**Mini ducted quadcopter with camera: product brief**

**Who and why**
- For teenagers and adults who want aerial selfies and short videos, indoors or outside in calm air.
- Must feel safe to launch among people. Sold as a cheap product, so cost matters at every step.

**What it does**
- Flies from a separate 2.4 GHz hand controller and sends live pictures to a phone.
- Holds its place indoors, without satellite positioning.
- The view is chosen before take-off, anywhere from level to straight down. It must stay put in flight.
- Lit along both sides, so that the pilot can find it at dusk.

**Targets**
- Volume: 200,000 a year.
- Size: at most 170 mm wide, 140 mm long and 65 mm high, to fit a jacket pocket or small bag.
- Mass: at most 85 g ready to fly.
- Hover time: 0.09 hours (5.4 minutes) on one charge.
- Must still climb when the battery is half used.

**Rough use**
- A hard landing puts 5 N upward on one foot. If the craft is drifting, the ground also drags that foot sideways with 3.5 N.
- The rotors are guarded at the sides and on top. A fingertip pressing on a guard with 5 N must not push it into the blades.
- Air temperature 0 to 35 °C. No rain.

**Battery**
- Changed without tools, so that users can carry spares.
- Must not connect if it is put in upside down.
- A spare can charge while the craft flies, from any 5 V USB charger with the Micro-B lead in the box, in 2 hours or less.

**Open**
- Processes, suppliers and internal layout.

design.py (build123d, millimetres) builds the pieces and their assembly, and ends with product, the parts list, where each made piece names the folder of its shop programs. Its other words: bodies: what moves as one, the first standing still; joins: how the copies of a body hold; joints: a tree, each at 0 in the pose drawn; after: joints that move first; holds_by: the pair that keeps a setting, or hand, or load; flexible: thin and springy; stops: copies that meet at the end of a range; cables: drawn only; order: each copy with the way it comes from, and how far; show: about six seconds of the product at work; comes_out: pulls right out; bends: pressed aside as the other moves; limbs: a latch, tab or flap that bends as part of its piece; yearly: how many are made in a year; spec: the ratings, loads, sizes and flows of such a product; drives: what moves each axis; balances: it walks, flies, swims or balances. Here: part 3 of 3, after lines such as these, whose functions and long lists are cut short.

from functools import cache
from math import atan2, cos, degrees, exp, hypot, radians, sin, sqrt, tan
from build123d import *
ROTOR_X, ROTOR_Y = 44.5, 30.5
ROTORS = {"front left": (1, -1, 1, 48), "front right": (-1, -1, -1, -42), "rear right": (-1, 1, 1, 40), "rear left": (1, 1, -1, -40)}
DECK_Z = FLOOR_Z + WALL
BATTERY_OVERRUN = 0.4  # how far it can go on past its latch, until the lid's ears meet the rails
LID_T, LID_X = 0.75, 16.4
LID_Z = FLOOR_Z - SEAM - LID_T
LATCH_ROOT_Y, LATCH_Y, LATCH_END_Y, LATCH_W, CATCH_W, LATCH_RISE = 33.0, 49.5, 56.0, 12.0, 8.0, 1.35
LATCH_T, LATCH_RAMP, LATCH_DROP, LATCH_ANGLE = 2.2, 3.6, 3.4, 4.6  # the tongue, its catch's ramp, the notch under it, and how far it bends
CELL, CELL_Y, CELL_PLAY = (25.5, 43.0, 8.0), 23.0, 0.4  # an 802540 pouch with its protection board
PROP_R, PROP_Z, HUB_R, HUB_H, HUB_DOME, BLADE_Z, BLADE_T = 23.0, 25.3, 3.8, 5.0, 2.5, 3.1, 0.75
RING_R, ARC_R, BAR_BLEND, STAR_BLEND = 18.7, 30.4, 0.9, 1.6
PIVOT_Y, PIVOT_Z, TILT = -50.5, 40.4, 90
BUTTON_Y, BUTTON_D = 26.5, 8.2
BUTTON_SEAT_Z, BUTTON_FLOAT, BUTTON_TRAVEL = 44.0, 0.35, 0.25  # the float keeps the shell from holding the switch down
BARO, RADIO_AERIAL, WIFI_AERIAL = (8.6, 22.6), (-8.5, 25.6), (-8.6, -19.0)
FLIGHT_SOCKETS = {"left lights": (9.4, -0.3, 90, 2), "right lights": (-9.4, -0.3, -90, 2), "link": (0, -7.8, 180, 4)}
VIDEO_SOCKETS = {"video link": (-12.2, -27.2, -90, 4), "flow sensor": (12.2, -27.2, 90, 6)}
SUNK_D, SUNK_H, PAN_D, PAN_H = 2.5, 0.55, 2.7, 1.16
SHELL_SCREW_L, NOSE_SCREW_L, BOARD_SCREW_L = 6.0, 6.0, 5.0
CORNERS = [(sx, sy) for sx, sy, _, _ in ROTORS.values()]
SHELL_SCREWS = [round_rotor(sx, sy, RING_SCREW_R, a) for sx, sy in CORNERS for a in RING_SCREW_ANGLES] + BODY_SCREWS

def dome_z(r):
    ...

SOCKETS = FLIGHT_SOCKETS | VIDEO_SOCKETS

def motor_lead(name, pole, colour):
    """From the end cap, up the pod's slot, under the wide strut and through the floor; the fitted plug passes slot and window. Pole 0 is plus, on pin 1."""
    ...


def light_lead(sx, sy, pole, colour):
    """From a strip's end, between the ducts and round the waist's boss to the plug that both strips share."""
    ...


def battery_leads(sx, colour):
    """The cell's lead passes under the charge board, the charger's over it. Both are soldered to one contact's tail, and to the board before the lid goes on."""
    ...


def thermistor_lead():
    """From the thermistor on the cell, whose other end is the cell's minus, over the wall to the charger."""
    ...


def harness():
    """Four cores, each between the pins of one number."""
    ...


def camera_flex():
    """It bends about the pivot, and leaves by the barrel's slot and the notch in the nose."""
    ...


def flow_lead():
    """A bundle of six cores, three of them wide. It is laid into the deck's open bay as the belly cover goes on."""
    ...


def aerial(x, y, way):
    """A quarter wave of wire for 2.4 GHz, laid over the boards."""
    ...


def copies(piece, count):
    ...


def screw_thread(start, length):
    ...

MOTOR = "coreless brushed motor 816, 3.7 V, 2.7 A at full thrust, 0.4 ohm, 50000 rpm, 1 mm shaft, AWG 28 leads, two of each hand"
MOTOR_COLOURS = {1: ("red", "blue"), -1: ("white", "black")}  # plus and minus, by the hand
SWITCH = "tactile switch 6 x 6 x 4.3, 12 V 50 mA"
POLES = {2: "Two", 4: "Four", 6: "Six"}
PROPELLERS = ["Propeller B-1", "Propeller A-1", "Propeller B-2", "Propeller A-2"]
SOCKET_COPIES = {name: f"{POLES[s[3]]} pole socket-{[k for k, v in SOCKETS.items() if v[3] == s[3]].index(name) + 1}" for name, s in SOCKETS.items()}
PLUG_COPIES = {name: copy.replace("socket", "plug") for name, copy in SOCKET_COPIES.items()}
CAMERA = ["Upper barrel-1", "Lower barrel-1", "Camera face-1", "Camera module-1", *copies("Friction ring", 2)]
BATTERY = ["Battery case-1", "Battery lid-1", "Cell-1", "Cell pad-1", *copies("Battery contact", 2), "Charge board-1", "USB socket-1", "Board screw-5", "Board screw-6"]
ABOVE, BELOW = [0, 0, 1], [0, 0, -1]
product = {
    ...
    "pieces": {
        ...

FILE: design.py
        "Motor can": {"bought": MOTOR, "material": "steel", "finish": "nickel", "grams": 1.3},
        "Motor magnet": {"bought": MOTOR, "material": "steel", "finish": "nickel", "grams": 1.5},  # a rare-earth magnet on a steel sleeve
        "Motor bush": {"bought": MOTOR, "material": "sintered bronze", "finish": "bronze", "grams": 0.02},
        "Motor end cap": {"bought": MOTOR, "material": "PA6", "finish": "black plastic", "grams": 0.08},
        "Motor rotor": {"bought": MOTOR, "material": "steel", "finish": "copper", "grams": 0.85},  # a steel shaft with a copper winding
        "Cell": {"bought": "lithium-polymer cell 802540, 3.7 V 680 mAh 25C, with protection board and 10 k thermistor, 43 long", "material": "aluminium", "finish": "aluminium", "grams": 16.2},
        "LED strip": {"bought": "flexible LED strip 3 x 100, 12 blue LEDs with resistors, 3.7 V 60 mA", "material": "polyimide", "finish": "#e8b040 plastic",
                      "grams": 0.15, "flexible": True},
        "Camera module": {"bought": "OV2640 camera module 6.5 x 6.5 with lens, JPEG encoder and 24 pole flex, 140 mW", "material": "PC", "finish": "black plastic", "grams": 0.3},
        "Flex tail": {"bought": "stiffened plug end of the OV2640's flex, 24 poles, 0.5 mm", "material": "polyimide", "finish": "#c8862a plastic", "grams": 0.03},
        "Flex socket": {"bought": "upright ZIF flex socket, Molex 502231, 24 poles, 0.5 mm, 0.5 A", "material": "PA6", "finish": "#f0ead8 plastic", "grams": 0.5},
        "Flow sensor": {"bought": "optical flow sensor 6 x 6 with lens and six core SPI lead, 3.3 V 10 mA", "material": "PC", "finish": "black plastic", "grams": 0.25},
        "Motor socket": {"bought": "Pico-EZmate header 78171, 2 poles, 1.2 mm, 3 A", "material": "PA6", "finish": "black plastic", "grams": 0.03},
        "Motor plug": {"bought": "Pico-EZmate plug 78172, 2 poles, 1.2 mm, 3 A on AWG 28", "material": "PA6", "finish": "black plastic", "grams": 0.02},
        "Friction ring": {"bought": "ORING 4x1"},
        "Switch body": {"bought": SWITCH, "material": "PA6", "finish": "black plastic", "grams": 0.17},
        "Switch plunger": {"bought": SWITCH, "material": "PA6", "finish": "black plastic", "grams": 0.03},
        **{f"{word} pole socket": {"bought": f"PicoBlade header 53047, {n} poles, 1.25 mm, 1 A", "material": "PA6", "finish": "#f0ead8 plastic", "grams": 0.025 * n} for n, word in POLES.items()},
        **{f"{word} pole plug": {"bought": f"PicoBlade plug 51021, {n} poles, 1.25 mm, 1 A", "material": "PA6", "finish": "white plastic", "grams": 0.02 * n} for n, word in POLES.items()},
        "USB socket": {"bought": "upright USB Micro-B socket, Molex 105133, 5 V 1.8 A", "material": "steel", "finish": "nickel", "grams": 0.25},
        "Shell screw": {"bought": "countersunk cross-head screw for plastics 1.4 x 6, blunt", "material": "steel", "finish": "nickel", "grams": 0.07, "threads": screw_thread(SUNK_H, SHELL_SCREW_L)},
        "Nose screw": {"bought": "TAPPING 1.4x6"},
        "Board screw": {"bought": "TAPPING 1.4x5"},
    },
    "bodies": {
        "airframe": ["Lower frame-1"],
        **{f"{name} rotor": [f"Motor rotor-{n + 1}", PROPELLERS[n]] for n, name in enumerate(ROTORS)},
        "camera": CAMERA,
        "battery": BATTERY,
        "button": ["Power button-1", "Switch plunger-1"],
    },
    "joins": [
        # cans and the flow sensor are pressed between crush ribs; shafts and grille pegs into square bores
        *[[f"Motor can-{n + 1}", "Lower frame-1", "press"] for n in range(4)],
        *[[PROPELLERS[n], f"Motor rotor-{n + 1}", "press"] for n in range(4)],
        *[[foot, "Lower frame-1", "snap"] for foot in copies("Foot tip", 4)],
        # the strips are wedged between ribs of band and frame
        *[[strip, f"Light band-{1 if sx > 0 else 2}", "clamp"] for strip, (sx, _) in zip(copies("LED strip", 4), CORNERS)],
        ["Left grille-1", "Upper shell-1", "press"], ["Right grille-1", "Upper shell-1", "press"],
        ["Upper barrel-1", "Lower barrel-1", "glue"], ["Camera face-1", "Upper barrel-1", "glue"], ["Camera face-1", "Lower barrel-1", "glue"],
        ["Camera module-1", "Camera face-1", "glue"], ["Flow sensor-1", "Belly cover-1", "press"],
        *[[SOCKET_COPIES[name], "Flight board-1" if name in FLIGHT_SOCKETS else "Video board-1", "solder"] for name in SOCKETS],
        *[[socket, "Flight board-1", "solder"] for socket in copies("Motor socket", 4)], ["Flex socket-1", "Video board-1", "solder"],
        # the plugs and the flex hold by their contacts and a friction catch
        *[[PLUG_COPIES[name], SOCKET_COPIES[name], "press"] for name in SOCKETS],
        *[[f"Motor plug-{n + 1}", f"Motor socket-{n + 1}", "press"] for n in range(4)], ["Flex tail-1", "Flex socket-1", "press"],
        *[[contact, "Flight board-1", "solder"] for contact in copies("Bay contact", 2)],
        ["Switch body-1", "Flight board-1", "solder"], ["Barometer pad-1", "Flight board-1", "glue"], ["USB socket-1", "Charge board-1", "solder"],
        ["Cell pad-1", "Cell-1", "glue"], ["Battery lid-1", "Battery case-1", "weld"],
    ],
    "joints": [
        *[{"name": f"{name} rotor", "type": "hinge", "on": "airframe", "moves": f"{name} rotor", "at": [sx * ROTOR_X, sy * ROTOR_Y, PROP_Z], "axis": [0, 0, hand]}
          for name, (sx, sy, hand, _) in ROTORS.items()],
        {"name": "camera tilt", "type": "hinge", "on": "airframe", "moves": "camera", "at": [0, PIVOT_Y, PIVOT_Z], "axis": [1, 0, 0], "range": [0, TILT],
         "holds_by": ["Friction ring-1", "Nose cover-1"]},
        # only the button floats above 0
        {"name": "power button", "type": "slide", "on": "airframe", "moves": "button", "at": [0, BUTTON_Y, BUTTON_SEAT_Z], "axis": BELOW, "range": [-BUTTON_FLOAT, BUTTON_TRAVEL],
         "holds_by": ["Switch plunger-1", "Switch body-1"]},
        {"name": "battery", "type": "slide", "on": "airframe", "moves": "battery", "at": [0, CELL_Y, LID_Z], "axis": [0, 1, 0], "range": [-BATTERY_OVERRUN, 72],
         "comes_out": True, "after": {"battery latch": LATCH_ANGLE}, "holds_by": ["Battery lid-1", "Lower frame-1"]},
    ],
    "limbs": [{"name": "battery latch", "of": "Battery lid-1", "box": [[-LATCH_W / 2 - 0.5, LATCH_ROOT_Y, LID_Z - 2.5], [LATCH_W / 2 + 0.5, LATCH_END_Y + 1, DECK_Z + 1]],
               "at": [0, LATCH_ROOT_Y, LID_Z + LID_T - LATCH_T / 2], "axis": [-1, 0, 0], "range": [0, LATCH_ANGLE]}],
    "bends": [[f"Bay contact-{n}", f"Battery contact-{n}"] for n in (1, 2)],
    "stops": [
        {"joint": "battery", "at": -BATTERY_OVERRUN, "between": ["Battery lid-1", "Lower frame-1"]},
        {"joint": "camera tilt", "at": 0, "between": ["Upper barrel-1", "Nose cover-1"]},
        {"joint": "camera tilt", "at": TILT, "between": ["Camera face-1", "Belly cover-1"]},
        {"joint": "power button", "at": -BUTTON_FLOAT, "between": ["Power button-1", "Upper shell-1"]},
        {"joint": "power button", "at": BUTTON_TRAVEL, "between": ["Switch plunger-1", "Switch body-1"]},
    ],
    # The motor has 0.7 mN m an ampere, 0.4 ohm and 0.13 A idle. On a full cell it turns this propeller at 33,800 rpm, with 2.7 A and 1.78 mN m, for 28 g.
    # The craft hovers at 29,000 rpm, with 1.31 mN m, 2.0 A and 2.93 V a motor.
    # A blocked rotor would take 8 A: the controller reads each motor's shunt, holds it to 2.7 A by the pulse width, and stops all four after 0.2 s.
    "drives": [{"joint": f"{name} rotor", "by": [f"Motor can-{n + 1}", f"Motor rotor-{n + 1}"], "rated": 0.0013, "peak": 0.00178, "speed": 202800} for n, name in enumerate(ROTORS)],
    "balances": True,
    # Rail VBAT: the cell, 3.7 V, 11.5 A at peak, by its two leads, the battery contacts and the bay contacts to the flight board.
    #   Each motor, 2.7 A: its own low-side MOSFET (Q1 to Q4, 5 A), shunt and flyback diode, by two AWG 28 leads and a 3 A plug. Red or white is on pin 1, VBAT, in all four.
    #   The four LED strips, 0.24 A: low-side MOSFET Q5, by two leads each and one two pole plug a side.
    # Rail VSW: VBAT behind the soft switch Q6, which the power button closes and the controller holds, 0.6 A.
    # Rail +3V0: regulator U5 on VSW, 60 mA, for the controller, the receiver, the gyro and the barometer on the flight board.
    # Rail +3V3: buck-boost converter U6 on VSW, 0.4 A of its 0.8 A, which holds while the motors pull the cell down.
    #   The video board, with its serial link, by the four pole harness; from there the flow sensor, 10 mA, by its six pole lead.
    # Rails +2V8 and +1V2: the video board's regulators U2 and U3 on +3V3, 15 and 70 mA, for the camera, by its flex.
    # Rail VBUS: 5 V from the USB socket in the battery's lid; the charge board gives the cell 0.44 A, through a 1 A fuse and two leads to the battery contacts.
    #   A third lead brings it the cell's thermistor: it charges only between 0 and 45 degrees.
    # The cell's protection board is the fuse: it opens on a short, and on too high or too low a voltage.
    # There are no brakes, encoders or stop button: the gates' pull-downs stop the motors when the controller is off.
    "cables": [
        *[motor_lead(name, pole, colour) for name, (_, _, hand, _) in ROTORS.items() for pole, colour in enumerate(MOTOR_COLOURS[hand])],
        *[light_lead(sx, sy, pole, colour) for sx, sy in CORNERS for pole, colour in enumerate(("red", "black"))],
        *battery_leads(1, "red"), *battery_leads(-1, "black"), thermistor_lead(), *harness(), camera_flex(), flow_lead(),
        aerial(*RADIO_AERIAL, (0, -1)), aerial(*WIFI_AERIAL, (1, 0)),
    ],
    "order": [
        {"put": ["Lower frame-1"]},
        {"put": copies("Foot tip", 4), "from": BELOW, "travel": 8},
        *[{"put": [f"Motor can-{n}", f"Motor magnet-{n}", f"Motor bush-{2 * n - 1}", f"Motor bush-{2 * n}", f"Motor end cap-{n}", f"Motor rotor-{n}"], "from": ABOVE, "travel": 30}
          for n in range(1, 5)],
        {"put": copies("Light band", 2), "from": ABOVE, "travel": 15},
        {"put": copies("LED strip", 4), "from": ABOVE, "travel": 15},
        {"put": copies("Bay contact", 2), "from": ABOVE, "travel": 22},
        {"group": "flight board", "steps": [
            {"put": ["Flight board-1"]},
            {"put": ["Switch body-1", "Switch plunger-1"], "from": ABOVE, "travel": 10},
            {"put": [SOCKET_COPIES[name] for name in FLIGHT_SOCKETS] + copies("Motor socket", 4), "from": ABOVE, "travel": 10},
            {"put": ["Barometer pad-1"], "from": ABOVE, "travel": 10}]},
        {"put": ["@flight board"], "from": ABOVE, "travel": 25},
        {"group": "video board", "steps": [{"put": ["Video board-1"]}, {"put": [SOCKET_COPIES[name] for name in VIDEO_SOCKETS] + ["Flex socket-1"], "from": ABOVE, "travel": 10}]},
        {"put": ["@video board"], "from": ABOVE, "travel": 15},
        {"put": copies("Board screw", 4), "from": ABOVE, "travel": 15},
        {"put": copies("Motor plug", 4) + copies("Two pole plug", 2) + copies("Four pole plug", 2), "from": ABOVE, "travel": 12},
        {"group": "shell", "steps": [{"put": ["Upper shell-1"]}, {"put": ["Power button-1"], "from": BELOW, "travel": 25}]},
        {"put": ["@shell"], "from": ABOVE, "travel": 25},
        {"put": copies("Shell screw", len(SHELL_SCREWS)), "from": BELOW, "travel": 30},
        {"group": "belly", "steps": [{"put": ["Belly cover-1"]}, {"put": ["Flow sensor-1"], "from": ABOVE, "travel": 40}]},
        {"put": ["@belly"], "from": BELOW, "travel": 55},
        {"put": ["Nose screw-3", "Nose screw-4"], "from": BELOW, "travel": 25},
        {"put": ["Six pole plug-1"], "from": ABOVE, "travel": 12},
        # the flex is laid into the lower half's slot with the face, before the barrel is closed
        {"group": "camera", "steps": [
            {"put": ["Lower barrel-1"]},
            {"group": "face", "steps": [{"put": ["Camera face-1"]}, {"put": ["Camera module-1"], "from": [0, 1, 0], "travel": 8}]},
            {"put": ["@face"], "from": [0, -1, 0], "travel": 12},
            {"put": ["Upper barrel-1"], "from": ABOVE, "travel": 15},
            {"put": ["Friction ring-1"], "from": [1, 0, 0], "travel": 6},
            {"put": ["Friction ring-2"], "from": [-1, 0, 0], "travel": 6}]},
        # the pod lies in the belly's cradles while its flex is plugged in and the nose comes down over it
        {"put": ["@camera"], "from": ABOVE, "travel": 30},
        {"put": ["Flex tail-1"], "from": ABOVE, "travel": 10},
        {"put": ["Nose cover-1"], "from": ABOVE, "travel": 35},
        {"put": ["Nose screw-1", "Nose screw-2"], "from": BELOW, "travel": 45},
        {"put": PROPELLERS, "from": ABOVE, "travel": 15},
        {"put": ["Left grille-1", "Right grille-1"], "from": ABOVE, "travel": 12},

        {"group": "battery", "steps": [
            {"put": ["Battery case-1"]},
            {"put": copies("Battery contact", 2), "from": ABOVE, "travel": 12},
            {"put": ["Cell-1"], "from": ABOVE, "travel": 16},
            {"put": ["Cell pad-1"], "from": ABOVE, "travel": 10},
            {"group": "charger", "steps": [{"put": ["Charge board-1"]}, {"put": ["USB socket-1"], "from": ABOVE, "travel": 8}]},
            {"put": ["@charger"], "from": ABOVE, "travel": 12},
            {"put": ["Board screw-5", "Board screw-6"], "from": ABOVE, "travel": 12},
            {"put": ["Battery lid-1"], "from": ABOVE, "travel": 12}]},
        {"put": ["@battery"], "from": [0, 1, 0], "travel": 75},
    ],
    "show": [
        {"move": {"power button": BUTTON_TRAVEL}, "seconds": 0.3},
        {"move": {"power button": 0}, "seconds": 0.3},
        {"light": True, "seconds": 0.4},
        {"move": {f"{name} rotor": 720 for name in ROTORS}, "seconds": 1.2},
        {"move": {**{f"{name} rotor": 2520 for name in ROTORS}, "camera tilt": 70}, "seconds": 2, "steady": True},
        {"move": {**{f"{name} rotor": 4320 for name in ROTORS}, "camera tilt": 0}, "seconds": 2, "steady": True},
    ],
    "spec": {"grams": 80, "size": [154, 126, 56], "volts": 3.7, "watts": 27.4, "run_hours": 0.09,
             # a rotor's full thrust; one foot's share of a hard landing, and its grip if the craft drifts; a fingertip on a grille's free side
             "loads": [{"on": "Motor can-1", "newtons": 0.3, "way": ABOVE}, {"on": "Foot tip-1", "newtons": 5, "way": ABOVE}, {"on": "Foot tip-1", "newtons": 3.5, "way": [1, 0, 0]},
                       {"on": "Left grille-1", "newtons": 5, "way": BELOW, "at": [ROTOR_X - RING_R, -ROTOR_Y, dome_z(RING_R)]}]},
}
